# Bench rocking mixer for blood tubes

**Who needs it and why**
- Clinics and small laboratories draw blood into capped tubes that must be kept moving until they are tested, or the sample settles or clots.
- They need a small mains-powered mixer that rocks a tray of tubes gently, tipping each tube from end to end, all day.

**What it must do**
- Hold 15 tubes, 13 × 75 or 13 × 100 mm. Caps are up to 16.5 mm across; a capped tube is up to 106 mm long.
- At other times hold six larger tubes, up to 30 × 110 mm. Total load at most 0.4 kg, and it may lie 25 mm off centre.
- Rock 20 to 30 times a minute, tilting 20 to 30° each way.
- Pause while a user loads with the other hand, at no more than 5 N, and never be left paused by mistake.

**Limits**
- At most 400 mm long, 170 mm deep (without the cord) and 140 mm high with the empty tray at its highest.
- At most 2.5 kg empty.
- Ten hours a day, 250 days a year, for five years.
- Survive a 100 N hand leaning on the tray's edge.

**Surroundings**
- 120 V, 60 Hz, NEMA 5-15 socket.
- The surface under the tubes comes out without tools and is autoclaved at 121 °C. Everything else is wiped with 70% ethanol or dilute bleach.
- Spilt sample must not drip onto live parts.
- Safety to IEC 61010-1; earth bond of touchable metal at most 0.1 ohm.

**Making it**
- 2,000 a year.
- We build laboratory instruments, assembled by hand at a bench. Tooling must repay itself at this volume.

## Design

**What the brief asks of the mechanism**

Ten hours a day for five years at 25 strokes a minute is 25 × 60 × 10 × 250 × 5 = 19 million cycles. Working loads are small. The hand on the tray's edge is not: 100 N at 56 mm from the axis is 5.6 N m. Straight down on the low edge, 3° past full tilt, it acts at 71 mm, which makes 7.1 N m, and that sizes the drive parts.

**1. One row of tubes, lying across the rocking axis**

Each tube must tip end to end, so it lies square to the axis. Two rows of 106 mm tubes need 212 mm of depth and break the 170 mm limit. One row at a pitch of 18 mm leaves 1.5 mm between 16.5 mm caps and gives a pad 288 mm long. The tray is 290 × 114 mm, between end housings 296 mm apart.

**2. The axis and the drive go under the tray**

A motor in one end housing would fit within 400 mm, but it needs a deeper casting and an opening through its wall to reach the tray. Under the tray the space is free. The axis lies 29.5 mm below the tray's underside, so pivots, crank and motor all sit beneath a roof. The price is a top-heavy tray, which the motor must lift.

**3. A crank and link set the stroke**

A reversing motor needs position sensing and a controller. A pin in a slotted arm slides under load for 19 million cycles. A crank with a link has only turning joints, and its lengths fix the tilt.

- Throw 7, link 22, arm 17 mm, with the motor 10 mm in front of the axis and 22 mm below it. The tray swings 25° each way.
- The crank turns fully, because 7 + 24.2 is less than 22 + 17. The angle between link and arm stays between 50 and 105°.
- Torque: the load off centre gives 4 N × 25 mm = 100 N mm. The tray with six large tubes, about 0.85 kg at 39 mm above the axis, adds 8.3 × 39 × sin 25° = 137 N mm. The crank sees at most 7 / (17 × sin 50°) = 0.54 of the sum, or 128 N mm. A 160 N mm synchronous gear motor carries it, and the mains frequency holds it at 25 rpm.

**4. What happens when a hand leans on the tray**

In mid stroke the hand puts up to 5,600 × 0.54 = about 3,000 N mm on the crank, and plain gears would have to take it all, against the motor's 160. The motor is therefore bought with a slip clutch between its gears and its shaft. It slips at 200 to 300 N mm: the load's 128 never moves it, and the gears see a tenth of the hand.

On the low edge, the tray should turn the crank until it reaches the end of its stroke. Bracket and cradle should then give until it lands, about 3° further, on rails cast into the housings. Until then the link may carry 7,100 / 14.2 = 500 N. On the raised edge near the end of a stroke, crank and link line up and the motor can't turn back. The link then carries 5,600 / 14.2 = 394 N.

- Link: acetal, 12 × 4 mm, which runs dry and quietly. The section beside its 4 mm hole carries 500 / 32 = 16 MPa. The hole's edge may see 63 MPa, an estimate; acetal yields near 65. That is too close: the link must be made wider, or this stress worked out properly, before release.
- Arm pin: tempered 42CrMo4. With the end float of cradle and link taken up, 500 × 6.5 / 6.4 = 508 MPa, against a yield near 900.
- Motor shaft, where its flat begins: 500 × 13.4 / 22.5 = 298 MPa; the maker must state the steel's yield.
- Pivot pins: stainless steel, 10 mm in the housing and 5.95 mm in a dry-running bush. Link and hand together give up to 600 N, or about 173 MPa at the undercut; 303 yields near 240.

**5. Cradle, tray and pad are separate**

The cradle is a 5 mm aluminium U with the bushes in its ears. It is 36 mm wide under the tray, so a hand on the edge pries less on the three centre-line screws. The tray is a 1.5 mm aluminium channel with open ends, which drain.

The pad is silicone, since it must stand 121 °C and grip. A tilt of 25° needs friction of 0.47; dry silicone should give over 0.6. Its end rims and the tray's lips catch a wet tube. Six flutes on its reverse take the larger tubes. It lies loose, with 0.5 mm a side.

**6. Liquid is shed, not sealed out**

The body's roof slopes at 28°. The rear shell goes over the ridge and laps about 10 mm over the front one. The cradle's ears pass through slots that stay 16 mm or more inside the tray's edges at every tilt. Liquid that leaves the tray's open ends within 45 mm of the centre line lands on the rails, which reach 8 mm inward, past the joint between roof and housing.

**7. Aluminium ends, steel body**

The two housings weigh about 0.7 kg in aluminium. In zinc they would add 1 kg and break the 2.5 kg limit. One casting serves both ends; only the drilled holes differ. Feet 132 mm apart keep the mixer down: 100 N straight down on the low edge acts 5.3 mm outside them, 530 N mm against 22 × 66 = 1,450 from the weight.

**8. Pause by holding a button**

A latching switch could be left off. A normally closed button in the motor's live wire stops the tray only while it is held. Its spring takes 2.3 to 3.8 N. A lit rocker at the front switches the power and stays lit during a pause.

**How each family is made at 2,000 a year**

- Housings: gravity die cast A356. They need 1.5° of draft and 1 mm of stock on the faces to be milled.
- Shells, tray, cradle, bracket: laser cut and bent, so there are no dies to repay. Sections stay open for the punch. Holes in the shells' walls allow 0.2 mm for powder.
- End covers: laser cut from 1.5 mm aluminium, with 0.4 mm all round in their rebates.
- Pins and crank: turned. Link: laser cut, then reamed.
- Pad: compression moulded, with no undercuts.
- Bought: motor, switches, fuse holder, cord, bushes, feet, clinch nuts and screws.

**Order of assembly**

1. Press a pivot pin into the drive housing. Fit bushes and arm pin to the cradle and slide it on.
2. Build motor, bracket, crank and link on the bench. Slide the link onto the arm pin, shift the bracket within the housing's clearance holes until the stroke is even, and tighten.
3. Add the button housing.
4. Slide the rear shell up under the rails, screw it on, and wire it.
5. Plug in the power switch and slide on the front shell. The body splits on its centre line so that both halves pass the ears.
6. Fit feet, covers, tray and pad.

**Check against the brief**

| Target | Verdict |
|---|---|
| 15 tubes, or six larger | Met: 15 grooves at 18 mm, 107 mm between rims; six flutes at 45 mm, 111 mm between lips |
| 20 to 30 strokes a minute | Met: 25 |
| 20 to 30° each way | Met: 25° |
| 0.4 kg, 25 mm off centre | Met: 128 of 160 N mm |
| Pause at most 5 N, never left on | Met: 3.8 N, momentary |
| 400 × 170 × 140 mm | Met: 355 over the cover screws, 152, and 122 at full tilt |
| 2.5 kg | Met: 2.2 kg, and about 0.1 kg for the cord and wires |
| Five years | To be tested: bushes, link, the tray's earth wire, and the motor over 12,500 hours |
| 100 N hand | To be tested: in mid stroke the clutch passes at most 300 of 3,000 N mm to the gears; at the ends, link and motor bearing take up to 500 N, which the link isn't yet shown to bear |
| Mains supply | Met: 120 V, 60 Hz motor and 5-15 plug |
| Autoclave and wiping | Pad material suits 121 °C; coats and switch plastics to be tested with ethanol and bleach |
| Drips | To be tested |
| IEC 61010-1, 0.1 ohm | To be tested. Open: the tray closes to 2 mm above the rails; the force on a trapped finger must be worked out, and the gap guarded or widened if it can injure |
| Tooling repaid at 2,000 a year | Not shown: housing die and pad mould need quotes |

**Weak spots I accept**

- The body sheds drips but won't keep out a jet.
- The tray stops wherever it is when paused, so it may be loaded at a tilt.

**Open points**

- The strength of the motor's gears is unknown. Before release, first samples must show, with the 100 N hand in mid stroke, that the clutch slips before the gears break.
- The motor bearing's rating for a rare 500 N is unknown. First samples must show it; if it falls short, the crank needs a bearing of its own.

design.py (build123d, millimetres) builds the pieces and their assembly, and ends with product, the parts list, where each made piece names the folder of its shop programs. Its other words: bodies: what moves as one, the first standing still; joins: how the copies of a body hold; joints: a tree, each at 0 in the pose drawn; after: joints that move first; holds_by: the pair that keeps a setting, or hand, or load; loose: taken away before the rest moves; flexible: thin and springy; stops: copies that meet at the end of a range; loops: pins that close a linkage; followers: pushed along until they touch; springs: their two ends; cables: drawn only; order: each copy with the way it comes from, and how far; show: about six seconds of the product at work; along: threaded on before the wire is fixed; carries: the load of its use; yearly: how many are made in a year; spec: the ratings, loads, sizes and flows of such a product; harnesses: wires and cables with their ends, holds and runs, cut to length. Part 1 of 2:

FILE: design.py
"""Blood tube rocking mixer, 15 places: a synchronous motor rocks the tray through a crank and link."""
from math import acos, asin, atan, atan2, cos, degrees, hypot, radians, sin, tan

from build123d import *


# Frame
SPAN = 296  # between the housings
FOOT_D, FOOT_H, FOOT_Y = 18, 10, 66
AXIS_H = 48  # rocking axis above the housings' undersides
AXIS_Z = FOOT_H + AXIS_H

# End housings: x across, y up from the axis, z outward from the inner face
END_T, END_R, END_TOP, END_BASE, END_CHAMFER = 25.5, 59.5, 50, 152, 0.5
END_DRAFT = 1.5
STOCK = 1  # cast on the outer face and the underside, and milled off
FLOOR, WALL, CAST_R = 4, 5, 2
BOSS_D, BOSS_DRAFT = 20, 3  # round the pivot pin
REBATE_RIM, REBATE_LOW, REBATE_DEEP, REBATE_R = 2.5, 45, 2.5, 3.5
SEAT = END_T - REBATE_DEEP
COVER_T, COVER_GAP = 1.5, 0.4
FOOT_HOLES = [(side * FOOT_Y, END_T / 2) for side in (-1, 1)]
FOOT_TAP, FOOT_DRILL = 9, 12
BUTTON_Y, BUTTON_OUT, BUTTON_HOLE = 16, 14, 12.4
GROMMET_AT, GROMMET_HOLE, GROMMET_PANEL, GROMMET_FACE = (28, -28), 12, 3, 18
EARTH_AT = (-36, -29)  # each housing's earth screw
RAIL_L, RAIL_T, RAIL_OUT, RAIL_R, RAIL_GAP = 37, 3.5, 8, 1.2, 2  # drip rail and stop under each end of the tray
M3_CLEAR, M4_CLEAR, M5_CLEAR, M4_CORE, M5_CORE, CLINCH_HOLE = 3.4, 4.8, 5.5, 3.3, 4.2, 5.4

# Body shells: z up from the underside
SHELL_T, BODY_W, EAVE, ROOF, SEAM = 1, 98, 43, 28, 0.5
FRONT_ROOF, HOOD, LAP_GAP = 52, 12, 1  # the rear shell goes over the ridge and laps down over the front one
TAB_L, TAB_W, TAB_R, TAB_OUT, TAB_Y = 16, 13, 3, 9, 7
LUG_FROM, LUG_W, LUG_L, LUG_HOLE = 17, 16, 17, 10  # folded down from the roof's ends
RELIEF_W, RELIEF_L = 1, 2.5  # beside the lugs, covered by the drip rails
SLOT_FROM, SLOT_W = 33, 11  # the cradle's ears swing in slots, which the tray covers at every tilt
COAT = 0.2  # by which the powder closes a cut-out
SWITCH_X, PANEL_Z, SWITCH_CUT = 79.5, 21, (27, 11)
CORD_X, CORD_HOLE, CORD_FLATS = 92, 11.1, 10  # the strain relief's hole
FUSE_X, FUSE_HOLE, FUSE_FLATS = 58, 12.2, 11.2
STUD_AT = (106, 16), (-10, 16), (-10, -16)  # 32 from the walls, clear of the brake's punch
TIE_AT, ROOF_TIE = ((20, 35), (-30, 35), (-85, 37)), (15, 38)  # on the floor, and under the rear roof

# Tray, cradle and pad: z up from the axis
TILT, SWING = 17.5, 25
TRAY_L, TRAY_W, TRAY_T, TRAY_H, LIP = 290, 114, 1.5, 29.5, 15
LIP_R = 1  # blunts the lips' corners
TRAY_SCREWS, SINK_D, TRAY_HEAD = (-105, 0, 105), 6.8, 7.5  # the heads stand proud, and cover the bare countersinks
CRADLE_W, CRADLE_T, CRADLE_BEND, EAR_GAP, ARM_END = 20, 5, 6.5, 22, 11
BOND_Z = 10  # the earth post in the right ear
BED_L, BED_W = 226, 36  # the cradle is widened under the tray
PLACES, PITCH = 15, 18  # V-grooves for 13 x 75 and 13 x 100 blood tubes
PAD_L, PAD_W = (PLACES + 1) * PITCH, TRAY_W - 2 * TRAY_T - 1
PAD_H, PAD_FLOOR, PAD_RIM, PAD_LAND = 5.5, 2, 1.5, 0.6
FLUTES, FLUTE_PITCH, FLUTE_R, FLUTE_DEEP = 6, 45, 15, 1.2  # across the reverse, for tubes up to 30 x 110
HEAD_ROOM_D, HEAD_ROOM = 10, 0.9  # blind recesses over the tray's screws
TUBE_D, TUBE_L, CAP_D, CAP_L, CAP_FROM, TUBE_TIP = 12.5, 75, 16.5, 20, 61.5, -53  # 13 x 75 blood tube

# Drive: x to the rear, y up from the axis, z inward from the left housing
THROW, LINK_L, ARM_L, ARM_ANGLE = 7, 22, 17, -51.5  # crank and rocker
MOTOR_AT, MOTOR_EARS, MOTOR_SHAFT, SHAFT_L = (-10, -22), 60, 7, 15
CRANK_D, CRANK_T, CRANK_BORE = 22, 8, 7.03
LINK_W, LINK_T = 12, 4
PIN_HOLE, PIN_SPIGOT, SPIGOT_L, PIN_D, PIN_COLLAR_D, PIN_COLLAR = 4, 4.02, 5, 3.93, 6, 1  # the spigots are knurled
PIN_L, GROOVE_D, GROOVE_W, PIN_TIP, PIN_CHAMFER = 4.4, 3.2, 0.65, 1, 0.3  # a DIN 6799 clip keeps the link on the crank pin
ARM_PIN_L, ARM_LEAD = 10, 1  # the link floats 2.3 each way on the arm pin
PIVOT_HOLE, PIVOT_SHANK, PIVOT_SHANK_L, PIVOT_COLLAR_D, PIVOT_COLLAR = 10, 10.02, SEAT - 0.5, 12, EAR_GAP - 2
PIVOT_D, PIVOT_L, PIVOT_TAP, PIVOT_DRILL, PIVOT_CHAMFER, BUSH_HOLE = 5.95, 6.5, 10, 13, 0.5, 8
UNDERCUT_D, UNDERCUT_W = 9.6, 1.1
BRACKET_T, BRACKET_W, BRACKET_L, BRACKET_LOW, BRACKET_R = 3, 74, 50.5, -46.5, 3
BRACKET_FOOT, BRACKET_BACK, BRACKET_SLOT, BRACKET_BEND = 23.5, 32, 14, 4
EAR_FACE = EAR_GAP + CRADLE_T
SLOT_X = SPAN / 2 - EAR_GAP - CRADLE_T / 2
CRANK_FACE = BRACKET_L - SHAFT_L  # flush with the end of the motor's shaft
BRACKET_HOLES = [(MOTOR_AT[0] + side * 18, -30.5) for side in (-1, 1)]
MOTOR_HOLES = [(MOTOR_AT[0] + side * MOTOR_EARS / 2, MOTOR_AT[1]) for side in (-1, 1)]

UP, DOWN = (Align.CENTER, Align.CENTER, Align.MIN), (Align.CENTER, Align.CENTER, Align.MAX)


def polar(length, angle, start=(0, 0)):
    return start[0] + length * cos(radians(angle)), start[1] + length * sin(radians(angle))


def on_roof(along, inward):
    """A point (y, z) of the front shell, up the roof from the eave and in from its outer face."""
    return polar(inward, ROOF - 90, polar(along, ROOF, (-BODY_W / 2, EAVE)))


RIDGE = on_roof(BODY_W / 2 / cos(radians(ROOF)) + (SHELL_T + LAP_GAP) / sin(radians(2 * ROOF)), 0)
WALL_LINE = [(-SEAM / 2, 0), (-BODY_W / 2, 0), (-BODY_W / 2, EAVE)]
FRONT_LINE, REAR_LINE = [*WALL_LINE, on_roof(FRONT_ROOF, 0)], [*WALL_LINE, RIDGE, polar(HOOD, -ROOF, RIDGE)]
LUG_Y, LUG_Z = on_roof(LUG_FROM + LUG_W / 2, LUG_HOLE)
BODY_HOLES = [(side * LUG_Y, LUG_Z - SHELL_T - AXIS_H) for side in (-1, 1)]
TAB_HOLES = [(side * TAB_Y, TAB_OUT) for side in (-1, 1)]
BUTTON_SEAT = Location((BUTTON_Y, END_TOP - (END_T - BUTTON_OUT) * tan(radians(END_DRAFT)), BUTTON_OUT), (-90 - END_DRAFT, 0, 0))


def folded(points, thickness, radius=None):
    """The section of a sheet, whose outside runs clockwise through the points; the inner radius is one thickness unless given."""
    with BuildSketch() as section:
        with BuildLine():
            FilletPolyline(*points, radius=thickness + (radius or thickness))
            offset(amount=thickness, side=Side.RIGHT)
        make_face()
    return section.sketch


def drilled(d, depth):
    """A blind hole down from z = 0, with the drill's point."""
    with BuildPart() as hole:
        with BuildSketch(Plane.XZ):
            Polygon((0, 0), (0, -depth - d / 2 / tan(radians(59))), (d / 2, -depth), (d / 2, 0), align=None)
        revolve(axis=Axis.Z)
    return hole.part


def window(inset):
    """The outline of the rebate, or one that lies further in: a circle with two flats."""
    with BuildSketch() as outline:
        Circle(END_R - REBATE_RIM - inset)
        with Locations((0, inset - REBATE_LOW)):
            Rectangle(END_BASE, REBATE_LOW + END_TOP - REBATE_RIM - 2 * inset, align=(Align.CENTER, Align.MIN), mode=Mode.INTERSECT)
        fillet(outline.vertices().filter_by(lambda v: abs(v.Y) > 1), REBATE_R)
    return outline.sketch


def end_outline(grow=0):
    """A circle with a flat top, whose tangents run down to the base."""
    touch = degrees(acos(END_R / hypot(END_BASE / 2, AXIS_H)) - atan2(AXIS_H, END_BASE / 2))
    radius, top, low = END_R + grow, END_TOP + grow, -AXIS_H - STOCK - 1
    x, y = polar(radius, touch)
    base, shoulder = x + (y - low) * tan(radians(touch)), (radius**2 - top**2) ** 0.5
    with BuildSketch() as outline:
        with BuildLine():
            Polyline((-x, y), (-base, low), (base, low), (x, y))
            RadiusArc((x, y), (shoulder, top), -radius)
            Line((shoulder, top), (-shoulder, top))
            RadiusArc((-shoulder, top), (-x, y), -radius)
        make_face()
    return outline.sketch


def rail():
    """Leads what drips off the tray's end past the roof's joint. A hand that leans on the tray sets it down on the rail's tip, 3 degrees past its stroke."""
    top = TRAY_H - RAIL_GAP
    ridge = (0, top / cos(radians(SWING)))
    x, y = polar(RAIL_L, -SWING, polar(top, 90 - SWING))
    with BuildSketch() as outline:
        add(folded([(-x, y), ridge, (x, y)], RAIL_T, top - RAIL_T))
        fillet(outline.vertices().filter_by(lambda v: abs(v.X) > RAIL_L), RAIL_R)
    return outline.sketch


def casting():
    """Both housings come from this casting."""
    with BuildPart() as blank:
        with BuildSketch(Plane.XY.offset(END_T + STOCK)):
            add(end_outline(STOCK * tan(radians(END_DRAFT))))
        extrude(amount=-END_T - STOCK, taper=END_DRAFT)
        fillet(blank.faces().sort_by(Axis.Z)[0].edges(), 1)
        with BuildSketch(Plane.XY.offset(END_T + STOCK)):
            add(window(WALL - REBATE_RIM))
        extrude(amount=FLOOR - END_T - STOCK, taper=END_DRAFT, mode=Mode.SUBTRACT)
        with BuildSketch(Plane.XY.offset(FLOOR)):
            Circle(BOSS_D / 2)
        extrude(amount=SEAT + STOCK - FLOOR, taper=BOSS_DRAFT)
        fillet(blank.faces().filter_by(Plane.XY).sort_by(Axis.Z)[1].edges(), CAST_R)
        extrude(rail(), amount=RAIL_OUT, dir=(0, 0, -1), taper=END_DRAFT)
        fillet(blank.faces().filter_by(Plane.XY).sort_by(Axis.Z)[1].inner_wires()[0].edges(), RAIL_R)
    return blank.part


def housing():
    underside = Plane((0, -AXIS_H, 0), x_dir=(1, 0, 0), z_dir=(0, -1, 0))
    with BuildPart() as body:
        add(casting())
        split(bisect_by=Plane.XY.offset(END_T), keep=Keep.BOTTOM)
        chamfer(body.faces().sort_by(Axis.Z)[-1].outer_wire().edges().filter_by(lambda e: e.center().Y > -AXIS_H), END_CHAMFER)
        split(bisect_by=underside, keep=Keep.BOTTOM)
        with BuildSketch(Plane.XY.offset(SEAT)):
            add(window(0))
        extrude(amount=REBATE_DEEP, mode=Mode.SUBTRACT)
        Hole(PIVOT_HOLE / 2)
        with Locations(*BODY_HOLES, EARTH_AT):
            Hole(M4_CLEAR / 2)
        with Locations(underside):
            with Locations(*TAB_HOLES):
                Hole(3 / 2, 2 * WALL)  # M3
            with Locations(*FOOT_HOLES):
                Hole(4 / 2, FOOT_TAP)  # M4
                add(drilled(M4_CORE, FOOT_DRILL), mode=Mode.SUBTRACT)
    return body.part


def make_drive_housing():
    with BuildPart() as body:
        add(housing())
        with Locations(*[(-x, y) for x, y in BRACKET_HOLES]):
            Hole(M4_CLEAR / 2)
    return body.part


def make_button_housing():
    with BuildPart() as body:
        add(housing())
        with Locations((*GROMMET_AT, FLOOR)):
            CounterBoreHole(GROMMET_HOLE / 2, GROMMET_FACE / 2, FLOOR - GROMMET_PANEL)
        with Locations(BUTTON_SEAT):
            Hole(BUTTON_HOLE / 2, 2 * WALL)
    return body.part


def make_end_cover():
    with BuildPart() as cover:
        with BuildSketch():
            add(window(COVER_GAP))
            Circle(M5_CLEAR / 2, mode=Mode.SUBTRACT)
        extrude(amount=COVER_T)
    return cover.part


def shell(line):
    """Half of the gabled body, with a tab under each housing and a lug against it."""
    end = SPAN / 2
    across = Plane((0, *on_roof(LUG_FROM, 0)), x_dir=(1, 0, 0), z_dir=(0, *polar(-1, ROOF)))
    with BuildPart() as half:
        with BuildSketch(Plane.YZ):
            add(folded(line, SHELL_T))
        extrude(amount=end)
        with BuildSketch() as tab:
            with Locations((end, -SEAM / 2)):
                Rectangle(TAB_L, TAB_W, align=(Align.MIN, Align.MAX))
            fillet(tab.vertices().group_by(Axis.X)[-1].sort_by(Axis.Y)[0], TAB_R)
            with Locations((end + TAB_OUT, -TAB_Y)):
                Circle(M3_CLEAR / 2, mode=Mode.SUBTRACT)
        extrude(amount=SHELL_T)
        with Locations(across):
            with Locations((end, 0, RELIEF_W)):
                Box(2 * RELIEF_L, 4 * SHELL_T, LUG_W + 2 * RELIEF_W, align=DOWN, mode=Mode.SUBTRACT)
            with Locations((SLOT_X, 0, LUG_FROM - SLOT_FROM)):
                Box(SLOT_W, BODY_W / 2, BODY_W / 2, align=DOWN, mode=Mode.SUBTRACT)
        with BuildSketch(across):
            add(folded([(end - RELIEF_L, 0), (end, 0), (end, -LUG_L)], SHELL_T))
        extrude(amount=-LUG_W)
        with Locations(Location((end, LUG_Y, LUG_Z), (0, 90, 0))):
            Hole(CLINCH_HOLE / 2, 2 * SHELL_T)
        mirror(about=Plane.YZ)
    return half.part


def keyed_hole(d, flats):
    with BuildSketch() as hole:
        Circle((d + COAT) / 2)
        Rectangle(2 * d, flats + COAT, mode=Mode.INTERSECT)
    return hole.sketch


def switch_hole():
    with BuildSketch() as hole:
        Rectangle(SWITCH_CUT[0] + COAT, SWITCH_CUT[1] + COAT)
    return hole.sketch


def make_front_shell():
    with BuildPart() as front:
        add(shell(FRONT_LINE))
        with BuildSketch(Plane.XZ.offset(BODY_W / 2)):
            with Locations((SWITCH_X, PANEL_Z)):
                add(switch_hole())
        extrude(amount=-SHELL_T, mode=Mode.SUBTRACT)
    return front.part


def make_rear_shell():
    with BuildPart() as rear:
        add(shell(REAR_LINE))
        with BuildSketch(Plane.XZ.offset(BODY_W / 2)):
            with Locations((-CORD_X, PANEL_Z)):
                add(keyed_hole(CORD_HOLE, CORD_FLATS))
            with Locations((-FUSE_X, PANEL_Z)):
                add(keyed_hole(FUSE_HOLE, FUSE_FLATS))
        extrude(amount=-SHELL_T, mode=Mode.SUBTRACT)
    return rear.part


def make_tray():
    side = TRAY_W / 2
    with BuildPart() as tray:
        with BuildSketch(Plane.YZ):
            add(folded([(side, LIP), (side, 0), (-side, 0), (-side, LIP)], TRAY_T))
        extrude(amount=TRAY_L / 2, both=True)
        fillet(tray.edges().filter_by(Axis.Y).group_by(Axis.Z)[-1], LIP_R)
        with Locations(*[(x, 0, TRAY_T) for x in TRAY_SCREWS]):
            CounterSinkHole(M4_CLEAR / 2, SINK_D / 2, counter_sink_angle=90)
    return tray.part


def ear(arm):
    """The end of the cradle round its bush; the left one has an arm for the link's pin."""
    with BuildSketch() as outline:
        Circle(CRADLE_W / 2)
        Rectangle(CRADLE_W, CRADLE_W / 2, align=(Align.CENTER, Align.MIN))
        if arm:
            with Locations(polar(ARM_L / 2, ARM_ANGLE)):
                SlotCenterToCenter(ARM_L, ARM_END, rotation=ARM_ANGLE)
    return outline.sketch


def make_cradle():  # carries the tray on the pivot pins
    end = SPAN / 2 - EAR_GAP
    with BuildPart() as cradle:
        with BuildSketch(Plane.XZ):
            add(folded([(-end, CRADLE_W / 2), (-end, TRAY_H), (end, TRAY_H), (end, CRADLE_W / 2)], CRADLE_T, CRADLE_BEND))
        extrude(amount=CRADLE_W / 2, both=True)
        with BuildSketch(Plane.XY.offset(TRAY_H)):
            SlotOverall(BED_L, BED_W)
        extrude(amount=-CRADLE_T)
        for x in (-end, end - CRADLE_T):
            with BuildSketch(Plane.YZ.offset(x)):
                add(ear(arm=x < 0))
                Circle(BUSH_HOLE / 2, mode=Mode.SUBTRACT)
            extrude(amount=CRADLE_T)
        with Locations(Location((-end, *polar(ARM_L, ARM_ANGLE)), (0, -90, 0))):
            Hole(PIN_HOLE / 2, CRADLE_T)
        with Locations(*[(x, 0, TRAY_H) for x in TRAY_SCREWS], Location((end, 0, BOND_Z), (0, 90, 0))):
            Hole(4 / 2, CRADLE_T)  # M4
    return cradle.part


def make_pad():
    with BuildPart() as pad:
        Box(PAD_L, PAD_W, PAD_H, align=UP)
        fillet(pad.edges().filter_by(Axis.X).group_by(Axis.Z)[0], TRAY_T)
        with BuildSketch(Plane.XZ):
            with GridLocations(PITCH, 0, PLACES + 2, 1):
                Polygon((0, PAD_FLOOR), ((PITCH - PAD_LAND) / 2, PAD_H), ((PAD_LAND - PITCH) / 2, PAD_H), align=None)
        extrude(amount=PAD_W / 2 - PAD_RIM, both=True, mode=Mode.SUBTRACT)
        with BuildSketch(Plane.XZ):
            with Locations((0, FLUTE_DEEP - FLUTE_R)), GridLocations(FLUTE_PITCH, 0, FLUTES, 1):
                Circle(FLUTE_R)
        extrude(amount=PAD_W / 2, both=True, mode=Mode.SUBTRACT)
        with Locations(*[(x, 0) for x in TRAY_SCREWS]):
            Cylinder(HEAD_ROOM_D / 2, HEAD_ROOM, align=UP, mode=Mode.SUBTRACT)
    return pad.part


def make_motor_bracket():
    with BuildPart() as bracket:
        with BuildSketch(Plane.YZ.offset(MOTOR_AT[0])):
            add(folded([(BRACKET_LOW + BRACKET_FOOT, 0), (BRACKET_LOW, 0), (BRACKET_LOW, BRACKET_L), (BRACKET_LOW + BRACKET_BACK, BRACKET_L)], BRACKET_T, BRACKET_BEND))
        extrude(amount=BRACKET_W / 2, both=True)
        corners = bracket.edges().filter_by(Axis.Z).group_by(Axis.Y)
        fillet(corners[-1] + corners[-2], BRACKET_R)
        with BuildSketch(Plane.XY.offset(BRACKET_L)):
            with Locations((MOTOR_AT[0], MOTOR_AT[1] + BRACKET_SLOT / 2)):
                SlotCenterToCenter(BRACKET_SLOT, BRACKET_SLOT, rotation=90)  # clears the motor's bearing
            with Locations(*MOTOR_HOLES):
                Circle(CLINCH_HOLE / 2)
        extrude(amount=-BRACKET_T, mode=Mode.SUBTRACT)
        with Locations(*BRACKET_HOLES):
            Hole(CLINCH_HOLE / 2, 2 * BRACKET_T)
    return bracket.part


def make_crank():
    with BuildPart() as crank:
        Cylinder(CRANK_D / 2, CRANK_T, align=UP)
        chamfer(crank.edges().filter_by(GeomType.CIRCLE), PIN_CHAMFER)
        Hole(CRANK_BORE / 2)
        with Locations((THROW, 0)):
            Hole(PIN_HOLE / 2)
        with Locations(Location((0, 0, CRANK_T / 2), (0, -90, 0))):
            Cylinder(4 / 2, CRANK_D, align=UP, mode=Mode.SUBTRACT)  # M4, onto the motor shaft's flat
    return crank.part


def make_link():
    with BuildPart() as link:
        with BuildSketch():
            with Locations((LINK_L / 2, 0)):
                SlotCenterToCenter(LINK_L, LINK_W)
            with Locations((0, 0), (LINK_L, 0)):
                Circle(PIN_HOLE / 2, mode=Mode.SUBTRACT)
        extrude(amount=LINK_T)
    return link.part


def stack(z, *steps):
    """Cylinders (diameter, length), one on the other up from z."""
    with BuildPart() as solid:
        for d, length in steps:
            with Locations((0, 0, z)):
                Cylinder(d / 2, length, align=UP)
            z += length
    return solid.part


def link_pin(lead, *journal):
    with BuildPart() as pin:
        add(stack(-SPIGOT_L, (PIN_SPIGOT, SPIGOT_L), (PIN_COLLAR_D, PIN_COLLAR), *journal))
        chamfer(pin.edges().group_by(Axis.Z)[0], PIN_CHAMFER)
        chamfer(pin.edges().group_by(Axis.Z)[-1], lead)
    return pin.part


def make_arm_pin():
    return link_pin(ARM_LEAD, (PIN_D, ARM_PIN_L))


def make_crank_pin():
    return link_pin(PIN_CHAMFER, (PIN_D, PIN_L), (GROOVE_D, GROOVE_W), (PIN_D, PIN_TIP))


def make_pivot_pin():
    """A light press fit; the cover's screw draws the collar against the housing, and holds it there."""
    with BuildPart() as pin:
        add(stack(-PIVOT_COLLAR - PIVOT_L, (PIVOT_D, PIVOT_L), (PIVOT_COLLAR_D, PIVOT_COLLAR), (UNDERCUT_D, UNDERCUT_W), (PIVOT_SHANK, PIVOT_SHANK_L - UNDERCUT_W)))
        ends = pin.edges().group_by(Axis.Z)
        chamfer(ends[0] + ends[-1], PIVOT_CHAMFER)
        with Locations((0, 0, PIVOT_SHANK_L)):
            Hole(5 / 2, PIVOT_TAP)  # M5, for the cover's screw
            add(drilled(M5_CORE, PIVOT_DRILL), mode=Mode.SUBTRACT)
    return pin.part


# Bought parts
FOOT_SEAT, TOOTHED_T, RING_T, STUD_FLANGE, NUT_T = 2.8, 1.2, 0.8, 1, 3.2
SWITCH_DEEP, SWITCH_TABS, BUTTON_DEEP, BUTTON_TABS, BUTTON_TRAVEL, FUSE_DEEP, FUSE_TABS = 17, (12, 6), 22, 5, 2, 22, 7
ROCKER_Z, ROCKER_TILT, STEM_W, STEM_L, PLUNGER_D, SLIDE_PLAY = 1, 10, 5, 12, 3, 0.2  # the rocker's stem guides a sprung plunger
CREST, CREST_SLOPE = 14, 15  # below the rocker's pivot: the plunger snaps over it
NOSE = (CREST * cos(radians(CREST_SLOPE)) - PLUNGER_D / 2) / cos(radians(ROCKER_TILT + CREST_SLOPE))
ROCKER_SPRING_L, ROCKER_SPRING_FREE, ROCKER_WIRE = 8, 12, 0.4
PAUSE_SPRING_L, PAUSE_SPRING_FREE, PAUSE_WIRE, PAUSE_SPRING_D, PAUSE_SPRING_Z = 9, 12, 0.5, 6, -10
BUTTON_STEM_D, BRIDGE_D, BRIDGE_T, BRIDGE_Z = 3, 7, 1, -12  # the button's contact bridge
CAN_D, CAN_H, PLUG_L, PLUG_H, CORD_D = 49, 19, 46, 27, 6.2
HEXAGON_STANDOFF_MALE_M = 4  # both threads, major diameter
HEXAGON_STANDOFF_MALE_PITCH = 0.7  # thread pitch
HEXAGON_STANDOFF_MALE_L = 30  # length of the hexagon, the height that it gives
HEXAGON_STANDOFF_MALE_STUD = 8  # stud length
HEXAGON_STANDOFF_MALE_AF = 7  # width across flats
HEXAGON_STANDOFF_MALE_DEPTH = 8  # female thread depth


def ring(outside, bore, height, z=0, sides=0):
    with BuildPart() as part:
        with BuildSketch(Plane.XY.offset(z)):
            RegularPolygon(outside / 2, sides, major_radius=False) if sides else Circle(outside / 2)
            Circle(bore / 2, mode=Mode.SUBTRACT)
        extrude(amount=height)
    return part.part


def cross(d):
    """A cross recess down from z = 0."""
    with BuildPart() as recess:
        for plane in (Plane.XZ, Plane.YZ):
            with BuildSketch(plane):
                Polygon((-d / 2, 0), (-d / 8, -d / 2), (d / 8, -d / 2), (d / 2, 0), align=None)
            extrude(amount=d / 10, both=True)
    return recess.part


def make_pan_screw(d, length):
    head, high = {3: (5.6, 2.4), 4: (8, 3.1), 5: (9.5, 3.7)}[d]
    with BuildPart() as screw:
        add(stack(-length, (d, length), (head, high)))
        fillet(screw.edges().sort_by(Axis.Z)[-1], 0.55 * high)
        with Locations((0, 0, high)):
            add(cross(d), mode=Mode.SUBTRACT)
    return screw.part


def make_tray_screw():
    with BuildPart() as screw:
        add(stack(-7.55, (4, 7.55), (TRAY_HEAD, 0.45)))
        Cone(4 / 2, TRAY_HEAD / 2, (TRAY_HEAD - 4) / 2, align=DOWN)
        with Locations((0, 0, 0.45)):
            add(cross(4), mode=Mode.SUBTRACT)
    return screw.part


def make_set_screw():
    with BuildPart() as screw:
        Cylinder(4 / 2, 8, align=DOWN)
        chamfer(screw.edges().sort_by(Axis.Z)[0], 0.5)
        with BuildSketch():
            RegularPolygon(1, 6, major_radius=False)
        extrude(amount=-2.5, mode=Mode.SUBTRACT)
    return screw.part


def make_toothed_washer(d):
    with BuildPart() as washer:
        add(ring(2 * d, d + 0.3, TOOTHED_T))
        with PolarLocations(d, 12):
            Box(d / 2, 0.8, 3 * TOOTHED_T, mode=Mode.SUBTRACT)
    return washer.part


def make_hexagon_standoff_male_standoff():
    up, down = (Align.CENTER, Align.CENTER, Align.MIN), (Align.CENTER, Align.CENTER, Align.MAX)
    with BuildPart() as standoff:
        Cylinder(0.59 * HEXAGON_STANDOFF_MALE_AF, HEXAGON_STANDOFF_MALE_L, align=up)
        chamfer(standoff.edges().filter_by(GeomType.CIRCLE), 0.08 * HEXAGON_STANDOFF_MALE_AF)  # turned ends, which cut the hexagon's corners
        with BuildSketch():
            RegularPolygon(HEXAGON_STANDOFF_MALE_AF / 2, 6, major_radius=False, rotation=30)
        extrude(amount=HEXAGON_STANDOFF_MALE_L, mode=Mode.INTERSECT)
        with Locations((0, 0, HEXAGON_STANDOFF_MALE_L)):
            Cylinder(HEXAGON_STANDOFF_MALE_M / 2, HEXAGON_STANDOFF_MALE_DEPTH, align=down, mode=Mode.SUBTRACT)  # female thread, at its major diameter
        Cylinder(HEXAGON_STANDOFF_MALE_M / 2 - 0.65 * HEXAGON_STANDOFF_MALE_PITCH, 1.5 * HEXAGON_STANDOFF_MALE_PITCH, align=down)  # undercut
        with Locations((0, 0, -1.5 * HEXAGON_STANDOFF_MALE_PITCH)):
            Cylinder(HEXAGON_STANDOFF_MALE_M / 2, HEXAGON_STANDOFF_MALE_STUD - 1.5 * HEXAGON_STANDOFF_MALE_PITCH, align=down)  # stud
        chamfer(standoff.edges().group_by(Axis.Z)[0], 0.6 * HEXAGON_STANDOFF_MALE_PITCH)
    return standoff.part


def make_clip():
    with BuildPart() as clip:
        add(ring(7, GROOVE_D, 0.6))
        with BuildSketch():
            Polygon((0, -1.35), (1.2, -1.35), (4, -2), (4, 2), (1.2, 1.35), (0, 1.35), align=None)
        extrude(amount=0.6, mode=Mode.SUBTRACT)
    return clip.part


def bored(bore, z, *steps):
    with BuildPart() as part:
        add(stack(z, *steps))
        Hole(bore / 2)
    return part.part


def make_foot():
    with BuildPart() as foot:
        Cone(FOOT_D / 2 - 1.5, FOOT_D / 2, FOOT_H, align=DOWN)
        fillet(foot.edges().sort_by(Axis.Z)[0], 1.5)
        Hole(4.3 / 2)
        add(stack(-FOOT_H, (9, FOOT_H - FOOT_SEAT), (10.6, 1)), mode=Mode.SUBTRACT)
    return foot.part


def make_motor():
    with BuildPart() as motor:
        add(stack(-CAN_H, (CAN_D, CAN_H), (12, 1.5)))
        fillet(motor.edges().sort_by(Axis.Z)[0], 1.5)
        with BuildSketch():
            SlotCenterToCenter(MOTOR_EARS, 9)
            with GridLocations(MOTOR_EARS, 0, 2, 1):
                Circle(4.2 / 2, mode=Mode.SUBTRACT)
        extrude(amount=-1)
        with Locations((0, -CAN_D / 2, -CAN_H)):
            Box(14, 8, 12, align=UP)  # outlet of the leads
        Hole(MOTOR_SHAFT / 2 + 0.05, 8)
    return motor.part


def make_motor_shaft():
    with BuildPart() as shaft:
        add(stack(-7.5, (MOTOR_SHAFT, 7.5 + SHAFT_L)))
        with Locations((-2 - MOTOR_SHAFT / 2, 0, SHAFT_L)):
            Box(MOTOR_SHAFT, MOTOR_SHAFT, 10, align=DOWN, mode=Mode.SUBTRACT)
    return shaft.part


def make_switch():
    long, wide = SWITCH_CUT
    stop = STEM_L * sin(radians(ROCKER_TILT)) + STEM_W / 2 * cos(radians(ROCKER_TILT))
    low = -CREST - stop * tan(radians(CREST_SLOPE))
    with BuildPart() as switch:
        Box(long + 2.5, wide + 2.5, 2, align=UP)
        chamfer(switch.faces().sort_by(Axis.Z)[-1].edges(), 0.4)
        Box(long - 0.3, wide - 0.3, SWITCH_DEEP, align=DOWN)
        with BuildSketch(Plane.XZ):  # snap wedges
            Polygon((long / 2 - 0.2, -SHELL_T), (long / 2 - 0.2, -10), (long / 2 + 0.7, -2), (long / 2 + 0.5, -SHELL_T), align=None)
            mirror(about=Plane.YZ)
        extrude(amount=2.5, both=True)
        Box(long - 3.6, wide - 2, 16, mode=Mode.SUBTRACT)
        with BuildSketch(Plane.XZ):
            with Locations((0, ROCKER_Z)):
                Polygon((-stop, 0), (-stop, low), (0, -CREST), (stop, low), (stop, 0), align=None)
        extrude(amount=STEM_W / 2 + SLIDE_PLAY, both=True, mode=Mode.SUBTRACT)
        with Locations((0, 0, ROCKER_Z)):
            Cylinder(0.65, wide - 0.8, rotation=(90, 0, 0), mode=Mode.SUBTRACT)
        with Locations((0, 0, -SWITCH_DEEP)), GridLocations(*SWITCH_TABS, 2, 2):
            Box(4.8, 0.8, 7.5, align=DOWN)
    return switch.part


def make_rocker():
    radius = SWITCH_CUT[0] / 2 - 2
    with BuildPart() as rocker:
        with BuildSketch(Plane.XZ):
            Circle(radius)
            Rectangle(2 * radius, 8, mode=Mode.INTERSECT)
            with Locations((0, 42.4)):
                Circle(40, mode=Mode.SUBTRACT)
        extrude(amount=SWITCH_CUT[1] / 2 - 1.15, both=True)
        Cylinder(0.6, SWITCH_CUT[1] - 0.9, rotation=(90, 0, 0))
        Box(STEM_W, STEM_W, STEM_L, align=DOWN)
        Cylinder((PLUNGER_D + SLIDE_PLAY) / 2, STEM_L, align=DOWN, mode=Mode.SUBTRACT)
    return rocker.part


def make_rocker_plunger():
    with BuildPart() as plunger:
        Cylinder(PLUNGER_D / 2, NOSE - ROCKER_SPRING_L, align=UP)
        Sphere(PLUNGER_D / 2)
    return plunger.part


def make_button_body():
    with BuildPart() as body:
        add(stack(5 - BUTTON_DEEP, (10, BUTTON_DEEP - 15), (12, 10), (16, 2)))
        chamfer(body.edges().sort_by(Axis.Z)[-1], 1.4, 2.4)
        Hole(9.7 / 2, 1 + BUTTON_TRAVEL)
        Hole((PAUSE_SPRING_D + SLIDE_PLAY) / 2, -PAUSE_SPRING_Z)
        Hole((BUTTON_STEM_D + SLIDE_PLAY) / 2, -BRIDGE_Z)
        with Locations((0, 0, BRIDGE_Z)):
            Cylinder((BRIDGE_D + SLIDE_PLAY) / 2, BRIDGE_T + BUTTON_TRAVEL + SLIDE_PLAY, align=DOWN, mode=Mode.SUBTRACT)
        with Locations(*[(k * BUTTON_TABS / 2, 0, -BUTTON_DEEP) for k in (-1, 1)]):
            Box(0.5, 2.8, 5, align=UP)
    return body.part


def make_button():
    with BuildPart() as button:
        add(stack(-1, (9.5, 6.5)))
        fillet(button.edges().sort_by(Axis.Z)[-1], 1)
        add(stack(BRIDGE_Z - BRIDGE_T, (BRIDGE_D, BRIDGE_T), (BUTTON_STEM_D, -BRIDGE_Z)))  # the spring holds the bridge up on its seat; one piece with the stem
    return button.part


def make_fuse_holder():
    with BuildPart() as holder:
        add(stack(5 - FUSE_DEEP, (FUSE_HOLE - 0.2, FUSE_DEEP - 5)))
        Box(2 * FUSE_HOLE, FUSE_FLATS - 0.2, 2 * FUSE_DEEP, mode=Mode.INTERSECT)
        add(stack(0, (15, 2), (12, 6)))
        with Locations((0, 0, 8)):
            Box(12, 1.2, 3, mode=Mode.SUBTRACT)
        with Locations(*[(k * FUSE_TABS / 2, 0, -FUSE_DEEP) for k in (-1, 1)]):
            Box(0.5, 2.8, 5, align=UP)
    return holder.part


def make_strain_relief():
    with BuildPart() as bush:
        add(stack(-SHELL_T - 0.1, (CORD_HOLE - 0.2, SHELL_T + 0.1)))
        with Locations((0, 0, -SHELL_T - 0.1)):
            Cone(CORD_HOLE / 2 - 0.9, CORD_HOLE / 2 + 0.5, 8, align=DOWN)
        Box(2 * CORD_HOLE, CORD_FLATS - 0.2, 2 * CORD_HOLE, mode=Mode.INTERSECT)
        add(stack(0, (14, 6)))
        Hole(CORD_D / 2)
    return bush.part


def make_grommet():
    with BuildPart() as grommet:
        with Locations((0, 0, -2), (0, 0, GROMMET_PANEL)):
            Cylinder(16 / 2, 2, align=UP)
        fillet(grommet.edges(), 0.8)
        Cylinder(GROMMET_HOLE / 2, GROMMET_PANEL, align=UP)
        Hole(8 / 2)
        fillet(grommet.faces().filter_by(GeomType.CYLINDER).sort_by(SortBy.AREA)[-1].edges().filter_by(GeomType.CIRCLE), 0.4)
    return grommet.part


def make_tie_mount():
    with BuildPart() as mount:
        Box(19, 19, 1.5, align=UP)
        Box(8, 5, 4.5, align=UP)
        with Locations((0, 0, 1.5)):
            Box(4, 5, 1.8, align=UP, mode=Mode.SUBTRACT)
    return mount.part


def make_plug():
    with BuildPart() as plug:
        for z, wide, high in ((0, 26, PLUG_H), (5, 26, PLUG_H), (26, 13, 12), (PLUG_L, 9, 9)):
            with BuildSketch(Plane.XY.offset(z)):
                RectangleRounded(wide, high, 0.35 * wide)
        loft(ruled=True)
    return plug.part


def make_plug_pins():  # NEMA 5-15P
    with BuildPart() as pins:
        with Locations((-12.7 / 2, 5.2), (12.7 / 2, 5.2)):
            Box(1.5, 6.35, 17.5, align=DOWN)
        with Locations((0, 5.2 - 11.9)):
            Cylinder(4.75 / 2, 20.6, align=DOWN)
    return pins.part


def make_tube():
    with BuildPart() as tube:
        add(stack(0, (TUBE_D, TUBE_L - TUBE_D / 2)))
        Sphere(TUBE_D / 2)
        add(stack(0, (TUBE_D - 2, TUBE_L)), mode=Mode.SUBTRACT)
        Sphere(TUBE_D / 2 - 1, mode=Mode.SUBTRACT)
    return tube.part


def make_cap(d, collar, ribs):
    with BuildPart() as cap:
        add(stack(0, (CAP_D, collar), (d, CAP_L - collar)))
        fillet(cap.edges().sort_by(Axis.Z)[-1], 1)
        with Locations((0, 0, collar + 1)), PolarLocations(d / 2, ribs):
            Box(0.8, 0.8, CAP_L, align=UP, mode=Mode.SUBTRACT)
        add(stack(0, (TUBE_D, TUBE_L - CAP_FROM)), mode=Mode.SUBTRACT)
        add(stack(CAP_L - 3, (7, 3)), mode=Mode.SUBTRACT)
    return cap.part

# Places
FLIP = Rot(180, 0, 0)
LEFT, RIGHT = ENDS = [Plane((side * SPAN / 2, 0, AXIS_Z), x_dir=(0, side, 0), z_dir=(side, 0, 0)).location for side in (-1, 1)]
DRIVE = LEFT * Rot(0, 180, 0)
UNDER = Pos(0, -AXIS_H) * Rot(90, 0, 0)
FRONT, REAR = SHELLS = [Location((0, 0, FOOT_H - SHELL_T), (0, 0, turn)) for turn in (0, 180)]
ROCK = Location((0, 0, AXIS_Z), (TILT, 0, 0))
PAD = ROCK * Pos(0, 0, TRAY_H + TRAY_T)

ARM_PIN = polar(ARM_L, ARM_ANGLE + TILT)
REACH = Vector(ARM_PIN) - Vector(MOTOR_AT)
CRANK_ANGLE = degrees(atan2(REACH.Y, REACH.X) - acos((THROW**2 + REACH.length**2 - LINK_L**2) / (2 * THROW * REACH.length)))
CRANK_PIN = polar(THROW, CRANK_ANGLE, MOTOR_AT)
LINK_ANGLE = degrees(atan2(ARM_PIN[1] - CRANK_PIN[1], ARM_PIN[0] - CRANK_PIN[0]))
MOTOR = DRIVE * Pos(*MOTOR_AT, BRACKET_L) * FLIP
CRANK = DRIVE * Pos(*MOTOR_AT, CRANK_FACE) * Rot(0, 0, CRANK_ANGLE)
LINK_MIDDLE = CRANK_FACE - PIN_COLLAR - PIN_L / 2
MOTOR_SEATS = [DRIVE * Pos(*hole, BRACKET_L + 1) for hole in MOTOR_HOLES]
BRACKET_SEATS = [DRIVE * Pos(*hole, -FLOOR) * FLIP for hole in BRACKET_HOLES]
RIGHT_EAR = ROCK * Plane((SPAN / 2 - EAR_FACE, 0, 0), x_dir=(0, -1, 0), z_dir=(-1, 0, 0)).location
BOND = RIGHT_EAR * Pos(0, BOND_Z, TOOTHED_T)
EARTHS = [end * Pos(*EARTH_AT) for end in ENDS]
FEET = [end * UNDER * Pos(*hole) * FLIP for end in ENDS for hole in FOOT_HOLES]

SWITCH = FRONT * Location((SWITCH_X, -BODY_W / 2, PANEL_Z), (90, 0, 0))
ROCKER = SWITCH * Location((0, 0, ROCKER_Z), (0, ROCKER_TILT, 0))
RELIEF, FUSE = [REAR * Location((-x, -BODY_W / 2, PANEL_Z), (90, 0, 0)) for x in (CORD_X, FUSE_X)]
BUTTON = RIGHT * BUTTON_SEAT
STUDS = [Pos(x, y, FOOT_H) for x, y in STUD_AT]
TIES = [*[Pos(x, y, FOOT_H) for x, y in TIE_AT], REAR * Location((-ROOF_TIE[0], *on_roof(ROOF_TIE[1], SHELL_T)), (ROOF, 0, 0)) * FLIP]
RINGS = [stud * Pos(0, 0, STUD_FLANGE) for stud in STUDS]
RINGS += [RINGS[0] * Pos(0, 0, RING_T + TOOTHED_T + NUT_T), RINGS[1] * Pos(0, 0, RING_T)]  # over the nut that holds the cord's earth; ring on ring
NUT_SEATS = [RINGS[n] * Pos(0, 0, RING_T) for n in (0, 4, 2, 3)] + [place * Pos(0, 0, FLOOR) for place in EARTHS]
COIL_R, COIL_Y = 72, 150
COIL = [[*polar(COIL_R, turn, (CORD_X - COIL_R, COIL_Y)), CORD_D / 2 + turn / 360 * (CORD_D + 0.5)] for turn in range(1170, -1, -30)]
PLUG = Plane((-150, COIL_Y + COIL_R, PLUG_H / 2), x_dir=(0, 1, 0), z_dir=(1, 0, 0)).location

FLANK = atan((PAD_H - PAD_FLOOR) / ((PITCH - PAD_LAND) / 2))
SLANT = degrees(asin((CAP_D - TUBE_D) / 2 / cos(FLANK) / (CAP_FROM - TUBE_D / 2)))
TUBES = [PAD * Location(((k - PLACES // 2) * PITCH, TUBE_TIP + TUBE_D / 2, PAD_FLOOR + TUBE_D / 2 / cos(FLANK)), (SLANT - 90, 0, 0)) for k in range(0, PLACES, 2)]
CAPS = [place * Pos(0, 0, CAP_FROM - TUBE_D / 2) for place in TUBES]

if __name__ == "__main__":
    cover, pivot, washer, foot, tube = make_end_cover(), make_pivot_pin(), make_toothed_washer(4), make_foot(), make_tube()
    lavender, pink, clinch = make_cap(15.6, 2, 20), make_cap(14.6, 5, 24), bored(4, -0.9, (CLINCH_HOLE, 0.9), (7.9, 2))
    assembly = Compound(children=[
        LEFT * make_drive_housing(),  # Drive housing-1
        RIGHT * make_button_housing(),  # Button housing-1
        *[end * pivot for end in ENDS],  # Pivot pin
        *[end * Pos(0, 0, SEAT) * cover for end in ENDS],  # End cover
        *[end * Pos(0, 0, SEAT + COVER_T) * make_toothed_washer(5) for end in ENDS],  # Toothed washer
        *[end * Pos(0, 0, SEAT + COVER_T + TOOTHED_T) * make_pan_screw(5, 10) for end in ENDS],  # Cover screw
        *[place * foot for place in FEET],  # Foot
        *[place * ring(10.6, 4.3, 1, -FOOT_SEAT) for place in FEET],  # Foot washer
        *[place * Pos(0, 0, -FOOT_SEAT) * FLIP * make_pan_screw(4, 10) for place in FEET],  # Foot screw
        FRONT * make_front_shell(),  # Front shell-1
        REAR * make_rear_shell(),  # Rear shell-1
        *[place * Location((side * (SPAN / 2 - SHELL_T), LUG_Y, LUG_Z), (0, -90 * side, 0)) * clinch for place in SHELLS for side in (-1, 1)],  # Clinch nut
        *[end * Pos(*hole, FLOOR) * make_pan_screw(4, 8) for end in ENDS for hole in BODY_HOLES],  # Body screw
        *[end * UNDER * Pos(*hole, SHELL_T) * make_pan_screw(3, 6) for end in ENDS for hole in TAB_HOLES],  # Tab screw
        ROCK * make_cradle(),  # Cradle-1
        *[end * Pos(0, 0, -EAR_GAP) * bored(6, -3, (BUSH_HOLE, 3), (12, 1)) for end in ENDS],  # Bush
        ROCK * Pos(0, 0, TRAY_H) * make_tray(),  # Tray-1
        *[PAD * Pos(x, 0, (TRAY_HEAD - SINK_D) / 2) * make_tray_screw() for x in TRAY_SCREWS],  # Tray screw
        PAD * make_pad(),  # Pad-1
        DRIVE * make_motor_bracket(),  # Motor bracket-1
        *[DRIVE * Pos(*hole, BRACKET_T) * clinch for hole in BRACKET_HOLES],  # Clinch nut
        *[DRIVE * Pos(*hole, BRACKET_L - BRACKET_T) * FLIP * clinch for hole in MOTOR_HOLES],  # Clinch nut
        *[place * washer for place in BRACKET_SEATS + MOTOR_SEATS],  # Lock washer
        *[place * Pos(0, 0, TOOTHED_T) * make_pan_screw(4, 10) for place in BRACKET_SEATS],  # Bracket screw
        MOTOR * make_motor(),  # Motor-1
        MOTOR * Rot(0, 0, -CRANK_ANGLE) * make_motor_shaft(),  # Motor shaft-1
        *[place * Pos(0, 0, TOOTHED_T) * make_pan_screw(4, 8) for place in MOTOR_SEATS],  # Motor screw
        CRANK * make_crank(),  # Crank-1
        CRANK * Location((-10, 0, CRANK_T / 2), (0, -90, 0)) * make_set_screw(),  # Set screw-1
        DRIVE * Pos(*ARM_PIN, EAR_FACE) * make_arm_pin(),  # Arm pin-1
        CRANK * Pos(THROW, 0) * FLIP * make_crank_pin(),  # Crank pin-1
        DRIVE * Pos(*CRANK_PIN, LINK_MIDDLE - PIN_L / 2 - 0.02) * FLIP * Rot(0, 0, 90) * make_clip(),  # Clip-1
        DRIVE * Pos(*CRANK_PIN, LINK_MIDDLE - LINK_T / 2) * Rot(0, 0, LINK_ANGLE) * make_link(),  # Link-1
        SWITCH * make_switch(),  # Power switch-1
        ROCKER * make_rocker(),  # Rocker-1
        ROCKER * FLIP * ring(PLUNGER_D, PLUNGER_D - 2 * ROCKER_WIRE, ROCKER_SPRING_L),  # Rocker spring-1
        ROCKER * Pos(0, 0, -NOSE) * make_rocker_plunger(),  # Rocker plunger-1
        BUTTON * make_button_body(),  # Pause switch-1
        BUTTON * make_button(),  # Pause button-1
        BUTTON * Pos(0, 0, PAUSE_SPRING_Z) * ring(PAUSE_SPRING_D, PAUSE_SPRING_D - 2 * PAUSE_WIRE, PAUSE_SPRING_L),  # Pause spring-1
        BUTTON * ring(14, 12, 2.5, -WALL - 2.5, 6),  # Pause nut-1
        RIGHT * Pos(*GROMMET_AT) * make_grommet(),  # Grommet-1
        FUSE * make_fuse_holder(),  # Fuse holder-1
        FUSE * ring(15, 12, 3, -SHELL_T - 3, 6),  # Fuse nut-1
        RELIEF * make_strain_relief(),  # Strain relief-1
        *[place * stack(0, (5.5, STUD_FLANGE), (4, 11)) for place in STUDS],  # Earth stud
        *[place * washer for place in NUT_SEATS + [BOND * Pos(0, 0, z) for z in (-TOOTHED_T, RING_T)]],  # Earth washer
        *[place * Pos(0, 0, TOOTHED_T) * ring(7, 4, NUT_T, sides=6) for place in NUT_SEATS],  # Earth nut
        BOND * Location((0, 0, RING_T + TOOTHED_T), (0, 0, 90)) * make_hexagon_standoff_male_standoff(),  # Earth post-1
        *[place * Pos(0, 0, -RING_T) * FLIP * make_pan_screw(4, 10) for place in EARTHS],  # Housing earth screw
        *[place * make_tie_mount() for place in TIES],  # Tie mount
        PLUG * make_plug(),  # Plug-1
        PLUG * make_plug_pins(),  # Plug pins-1
        *[place * tube for place in TUBES[:4]],  # Blood tube
        *[place * lavender for place in CAPS[:4]],  # Lavender cap
        *[place * tube for place in TUBES[4:]],  # Micro tube
        *[place * pink for place in CAPS[4:]],  # Pink cap
    ])


def at(place, *point):
    return list((place * Pos(*point)).position)


def way(place, *direction):
    return list(Vector(at(place, *direction)) - place.position)


def copies(name, *numbers):
    return [f"{name}-{n}" for n in numbers]


def put(names, side, travel=30):
    return {"put": [names] if isinstance(names, str) else names, "from": side, "travel": travel}


def group(name, first, *steps):
    return {"group": name, "steps": [{"put": [first] if isinstance(first, str) else first}, *steps]}


def made(folder, material, finish):
    return {"folder": folder, "material": material, "finish": finish}


def unit(name, material, finish, grams, **more):
    return {"bought": name, "material": material, "finish": finish, "grams": grams, **more}


def thread(male, d, pitch, start, end):
    return [{"male": male, "d": d, "pitch": pitch, "from": [0, 0, start], "to": [0, 0, end]}]


def act(name, joint, start, end, grip, point, by, curve, source="worked"):
    return {"act": name, "joint": joint, "from": start, "to": end, "grip": grip, "at": point, "hold": "Drive housing-1", "by": by, "curve": curve, "source": source}


def receptacles(end):
    """One tab of each pole: the poles lie side by side along the rocker's pivot, and each closes from one end of the switch to the other."""
    return {"on": "Power switch-1", "by": "spade 4.8", "at": at(SWITCH, end * SWITCH_TABS[0] / 2, 0, -SWITCH_DEEP - 1), "out": Y, "row": NZ, "pitch": SWITCH_TABS[1]}


def eyelet(on, place, out):
    return {"on": on, "by": "ring M4", "at": at(place, 0, 0, 0), "out": out, "row": way(place, 0, 0, 1)}


def tie(mount):
    return {"tie": f"Tie mount-{mount}", "at": at(TIES[mount - 1], 0, 0, 6.5), "along": way(TIES[mount - 1], 1, 0, 0)}


AMPS = 0.04
GREY, CREAM = "#55575c paint", "#cfcec4 paint"
GEAR_MOTOR = "synchronous gear motor 120 V 60 Hz, 25 rpm, 4 W, 0.16 N m, shaft 7 mm, with slip clutch between gears and shaft, 0.2 to 0.3 N m"
ROCKER_SWITCH = f"lit rocker switch, cut-out 27 x 11, 2-pole, 6 A, 125 V, 4.6 N, with compression spring {ROCKER_WIRE} x {PLUNGER_D}, free length {ROCKER_SPRING_FREE}, 1.48 N/mm"
PUSH_BUTTON = f"panel push button 12 mm, momentary, normally closed, 3 A, 250 V, 3.8 N, with compression spring {PAUSE_WIRE} x {PAUSE_SPRING_D}, free length {PAUSE_SPRING_FREE}, 0.77 N/mm"
FUSE_HOLDER = "panel fuse holder 250 V with fuse 5 x 20, T 250 mA"
RUBBER_FOOT = "rubber foot 18 x 10, screw hole M4, 8 kg"
MAINS_PLUG = "NEMA mains plug 5-15P, moulded on cord SVT 18/3, 10 A"
LOADED = [(f"{tube}-{n}", f"{cap}-{n}") for tube, cap in (("Blood tube", "Lavender cap"), ("Micro tube", "Pink cap")) for n in (1, 2, 3, 4)]
CLICK = ["Rocker spring-1", ["Rocker plunger-1", "Power switch-1"]]
CLICK_CURVE = [[0, 4.6], [8, 3.4], [10, 0.6], [12, -2.2], [19.5, -3.1], [20, 4]]
X, Y, Z, NX, NY, NZ = [1, 0, 0], [0, 1, 0], [0, 0, 1], [-1, 0, 0], [0, -1, 0], [0, 0, -1]
NORMAL = way(ROCK, 0, 0, 1)

product = {
    "name": "Blood tube rocking mixer, 15 tubes",
    "yearly": 2000,
    "pieces": {
        "Drive housing": made("drive_housing", "aluminium A356", GREY),
        "Button housing": made("button_housing", "aluminium A356", GREY),
        "End cover": made("end_cover", "aluminium 5052-H32", GREY),
        "Front shell": made("front_shell", "steel DC01", CREAM),
        "Rear shell": made("rear_shell", "steel DC01", CREAM),
        "Tray": made("tray", "aluminium 5052-H32", CREAM),
        "Pad": made("pad", "silicone", "#eef0f3 rubber"),
        "Cradle": made("cradle", "aluminium 5052-H32", CREAM),
        "Motor bracket": made("motor_bracket", "aluminium 5052-H32", "aluminium"),
        "Pivot pin": made("pivot_pin", "stainless steel 303", "stainless steel"),
        "Arm pin": made("arm_pin", "alloy steel 42CrMo4", "blackened steel"),
        "Crank pin": made("crank_pin", "alloy steel 42CrMo4", "blackened steel"),
        "Crank": made("crank", "brass C360", "brass"),
        "Link": made("link", "acetal (POM)", "white plastic"),
        "Cover screw": {"bought": "ISO7045 M5x10", "finish": "nickel"},
        "Foot screw": {"bought": "ISO7045 M4x10"},
        "Body screw": {"bought": "ISO7045 M4x8"},
        "Bracket screw": {"bought": "ISO7045 M4x10"},
        "Motor screw": {"bought": "ISO7045 M4x8"},
        "Tab screw": {"bought": "ISO7045 M3x6"},
        "Set screw": {"bought": "ISO4026 M4x8"},  # its thread is also glued with thread locker
        "Housing earth screw": {"bought": "ISO7045 M4x10"},
        "Earth nut": {"bought": "ISO4032 M4"},
        "Clinch nut": {"bought": "CLINCH M4"},
        "Clip": {"bought": "DIN6799 3.2", "flexible": True},
        "Tray screw": unit("countersunk cross screw DIN 965 M4 x 8, A4, with locking patch DIN 267-28", "stainless steel 316", "stainless steel", 0.9, threads=thread(True, 4, 0.7, -1.75, -7.55)),
        "Toothed washer": unit("toothed lock washer DIN 6798 A 5.3", "spring steel", "nickel", 0.3),
        **dict.fromkeys(("Earth washer", "Lock washer"), unit("toothed lock washer DIN 6798 A 4.3", "spring steel", "zinc steel", 0.2)),
        "Earth stud": unit("weld stud M4 x 12, ISO 13918 PT, steel 4.8, copper plated", "mild steel S235", "copper plated steel", 1, threads=thread(True, 4, 0.7, 2, 12)),
        "Earth post": unit("male-female hexagon standoff M4 x 30 + 8, 7 across flats, brass", "brass", "brass", 10.82, threads=thread(True, 4, 0.7, -1.05, -8) + thread(False, 4, 0.7, 30, 22)),
        "Bush": unit("flanged plain bush 6 x 8 x 4, flange 12, plastic", "filled pa6 with solid lubricant", "dark grey plastic", 0.2),
        "Foot": unit(RUBBER_FOOT, "rubber", "black rubber", 2),
        "Foot washer": unit(RUBBER_FOOT, "zinc steel", "zinc steel", 0.6),
        "Motor": unit(GEAR_MOTOR, "zinc steel", "zinc steel", 87),
        "Motor shaft": unit(GEAR_MOTOR, "steel", "steel", 6.5),
        "Power switch": unit(ROCKER_SWITCH, "pa66", "white plastic", 4.5),
        "Rocker": unit(ROCKER_SWITCH, "pc", "#b3122c plastic", 1.3),
        "Rocker spring": unit(ROCKER_SWITCH, "spring steel", "steel", 0.1),
        "Rocker plunger": unit(ROCKER_SWITCH, "acetal (POM)", "white plastic", 0.06),
        "Pause switch": unit(PUSH_BUTTON, "pa66", "#303236 plastic", 3, threads=thread(True, 12, 0.75, 0, -10)),
        "Pause button": unit(PUSH_BUTTON, "pc", "#e5203a plastic", 0.5),
        "Pause spring": unit(PUSH_BUTTON, "spring steel", "steel", 0.2),
        "Pause nut": unit(PUSH_BUTTON, "nickel brass", "nickel", 1, threads=thread(False, 12, 0.75, -WALL, -WALL - 2.5)),
        "Fuse holder": unit(FUSE_HOLDER, "pa66", "black plastic", 6, threads=thread(True, 12, 1, 0, -10)),
        "Fuse nut": unit(FUSE_HOLDER, "pa66", "black plastic", 0.4, threads=thread(False, 12, 1, -SHELL_T, -SHELL_T - 3)),
        "Grommet": unit("rubber grommet for a 12 mm hole, 12 x 8, 3 mm panel", "rubber", "black rubber", 1, flexible=True),
        "Strain relief": unit("strain relief bushing, hole 11.1 x 10, round cord 6.2", "pa6", "black plastic", 1.2),
        "Tie mount": unit("self-adhesive cable tie mount 19 x 19", "pa6", "white plastic", 0.7),
        "Plug": unit(MAINS_PLUG, "pvc", "black plastic", 20),
        "Plug pins": unit(MAINS_PLUG, "brass", "brass", 7),
        "Blood tube": unit("blood tube 13 x 75 with safety cap", "PET", "clear", 4, prop=True),
        "Lavender cap": unit("blood tube 13 x 75 with safety cap", "HDPE", "#c9a4e2 plastic", 2, prop=True),
        "Micro tube": unit("capillary blood tube 13 x 75 with twist cap", "PP", "clear", 3, prop=True),
        "Pink cap": unit("capillary blood tube 13 x 75 with twist cap", "HDPE", "#f0c4e4 plastic", 1.5, prop=True),
    },
    "bodies": {
        "frame": ["Drive housing-1"],
        "tray": ["Tray-1", "Cradle-1", *copies("Bush", 1, 2), *copies("Tray screw", 1, 2, 3), "Arm pin-1", "Earth post-1", *copies("Earth washer", 7, 8)],
        "crank": ["Crank-1", "Motor shaft-1", "Set screw-1", "Crank pin-1", "Clip-1"],
        "link": ["Link-1"],
        "rocker": ["Rocker-1", "Rocker spring-1"],
        "plunger": ["Rocker plunger-1"],
        "button": ["Pause button-1"],
        "pad": ["Pad-1"],
        **{f"tube {n}": list(pair) for n, pair in enumerate(LOADED, 1)},
    },
    "joins": [
        ["Pivot pin-1", "Drive housing-1", "press"], ["Pivot pin-2", "Button housing-1", "press"],
        ["Arm pin-1", "Cradle-1", "press"], ["Crank pin-1", "Crank-1", "press"],
        *[[bush, "Cradle-1", "press"] for bush in copies("Bush", 1, 2)],
        ["Clip-1", "Crank pin-1", "snap"],
        *[[f"Clinch nut-{n}", sheet, "press"] for n, sheet in enumerate(2 * ["Front shell-1"] + 2 * ["Rear shell-1"] + 4 * ["Motor bracket-1"], 1)],  # the bracket's go into its flat blank
        ["Earth stud-1", "Rear shell-1", "weld"], ["Earth stud-2", "Rear shell-1", "weld"], ["Earth stud-3", "Front shell-1", "weld"],  # on the flat, before bending and coating
        *[[mount, "Rear shell-1", "glue"] for mount in copies("Tie mount", 1, 2, 3, 4)],
        ["Power switch-1", "Front shell-1", "snap"], ["Strain relief-1", "Rear shell-1", "snap"], ["Grommet-1", "Button housing-1", "snap"],
    ],
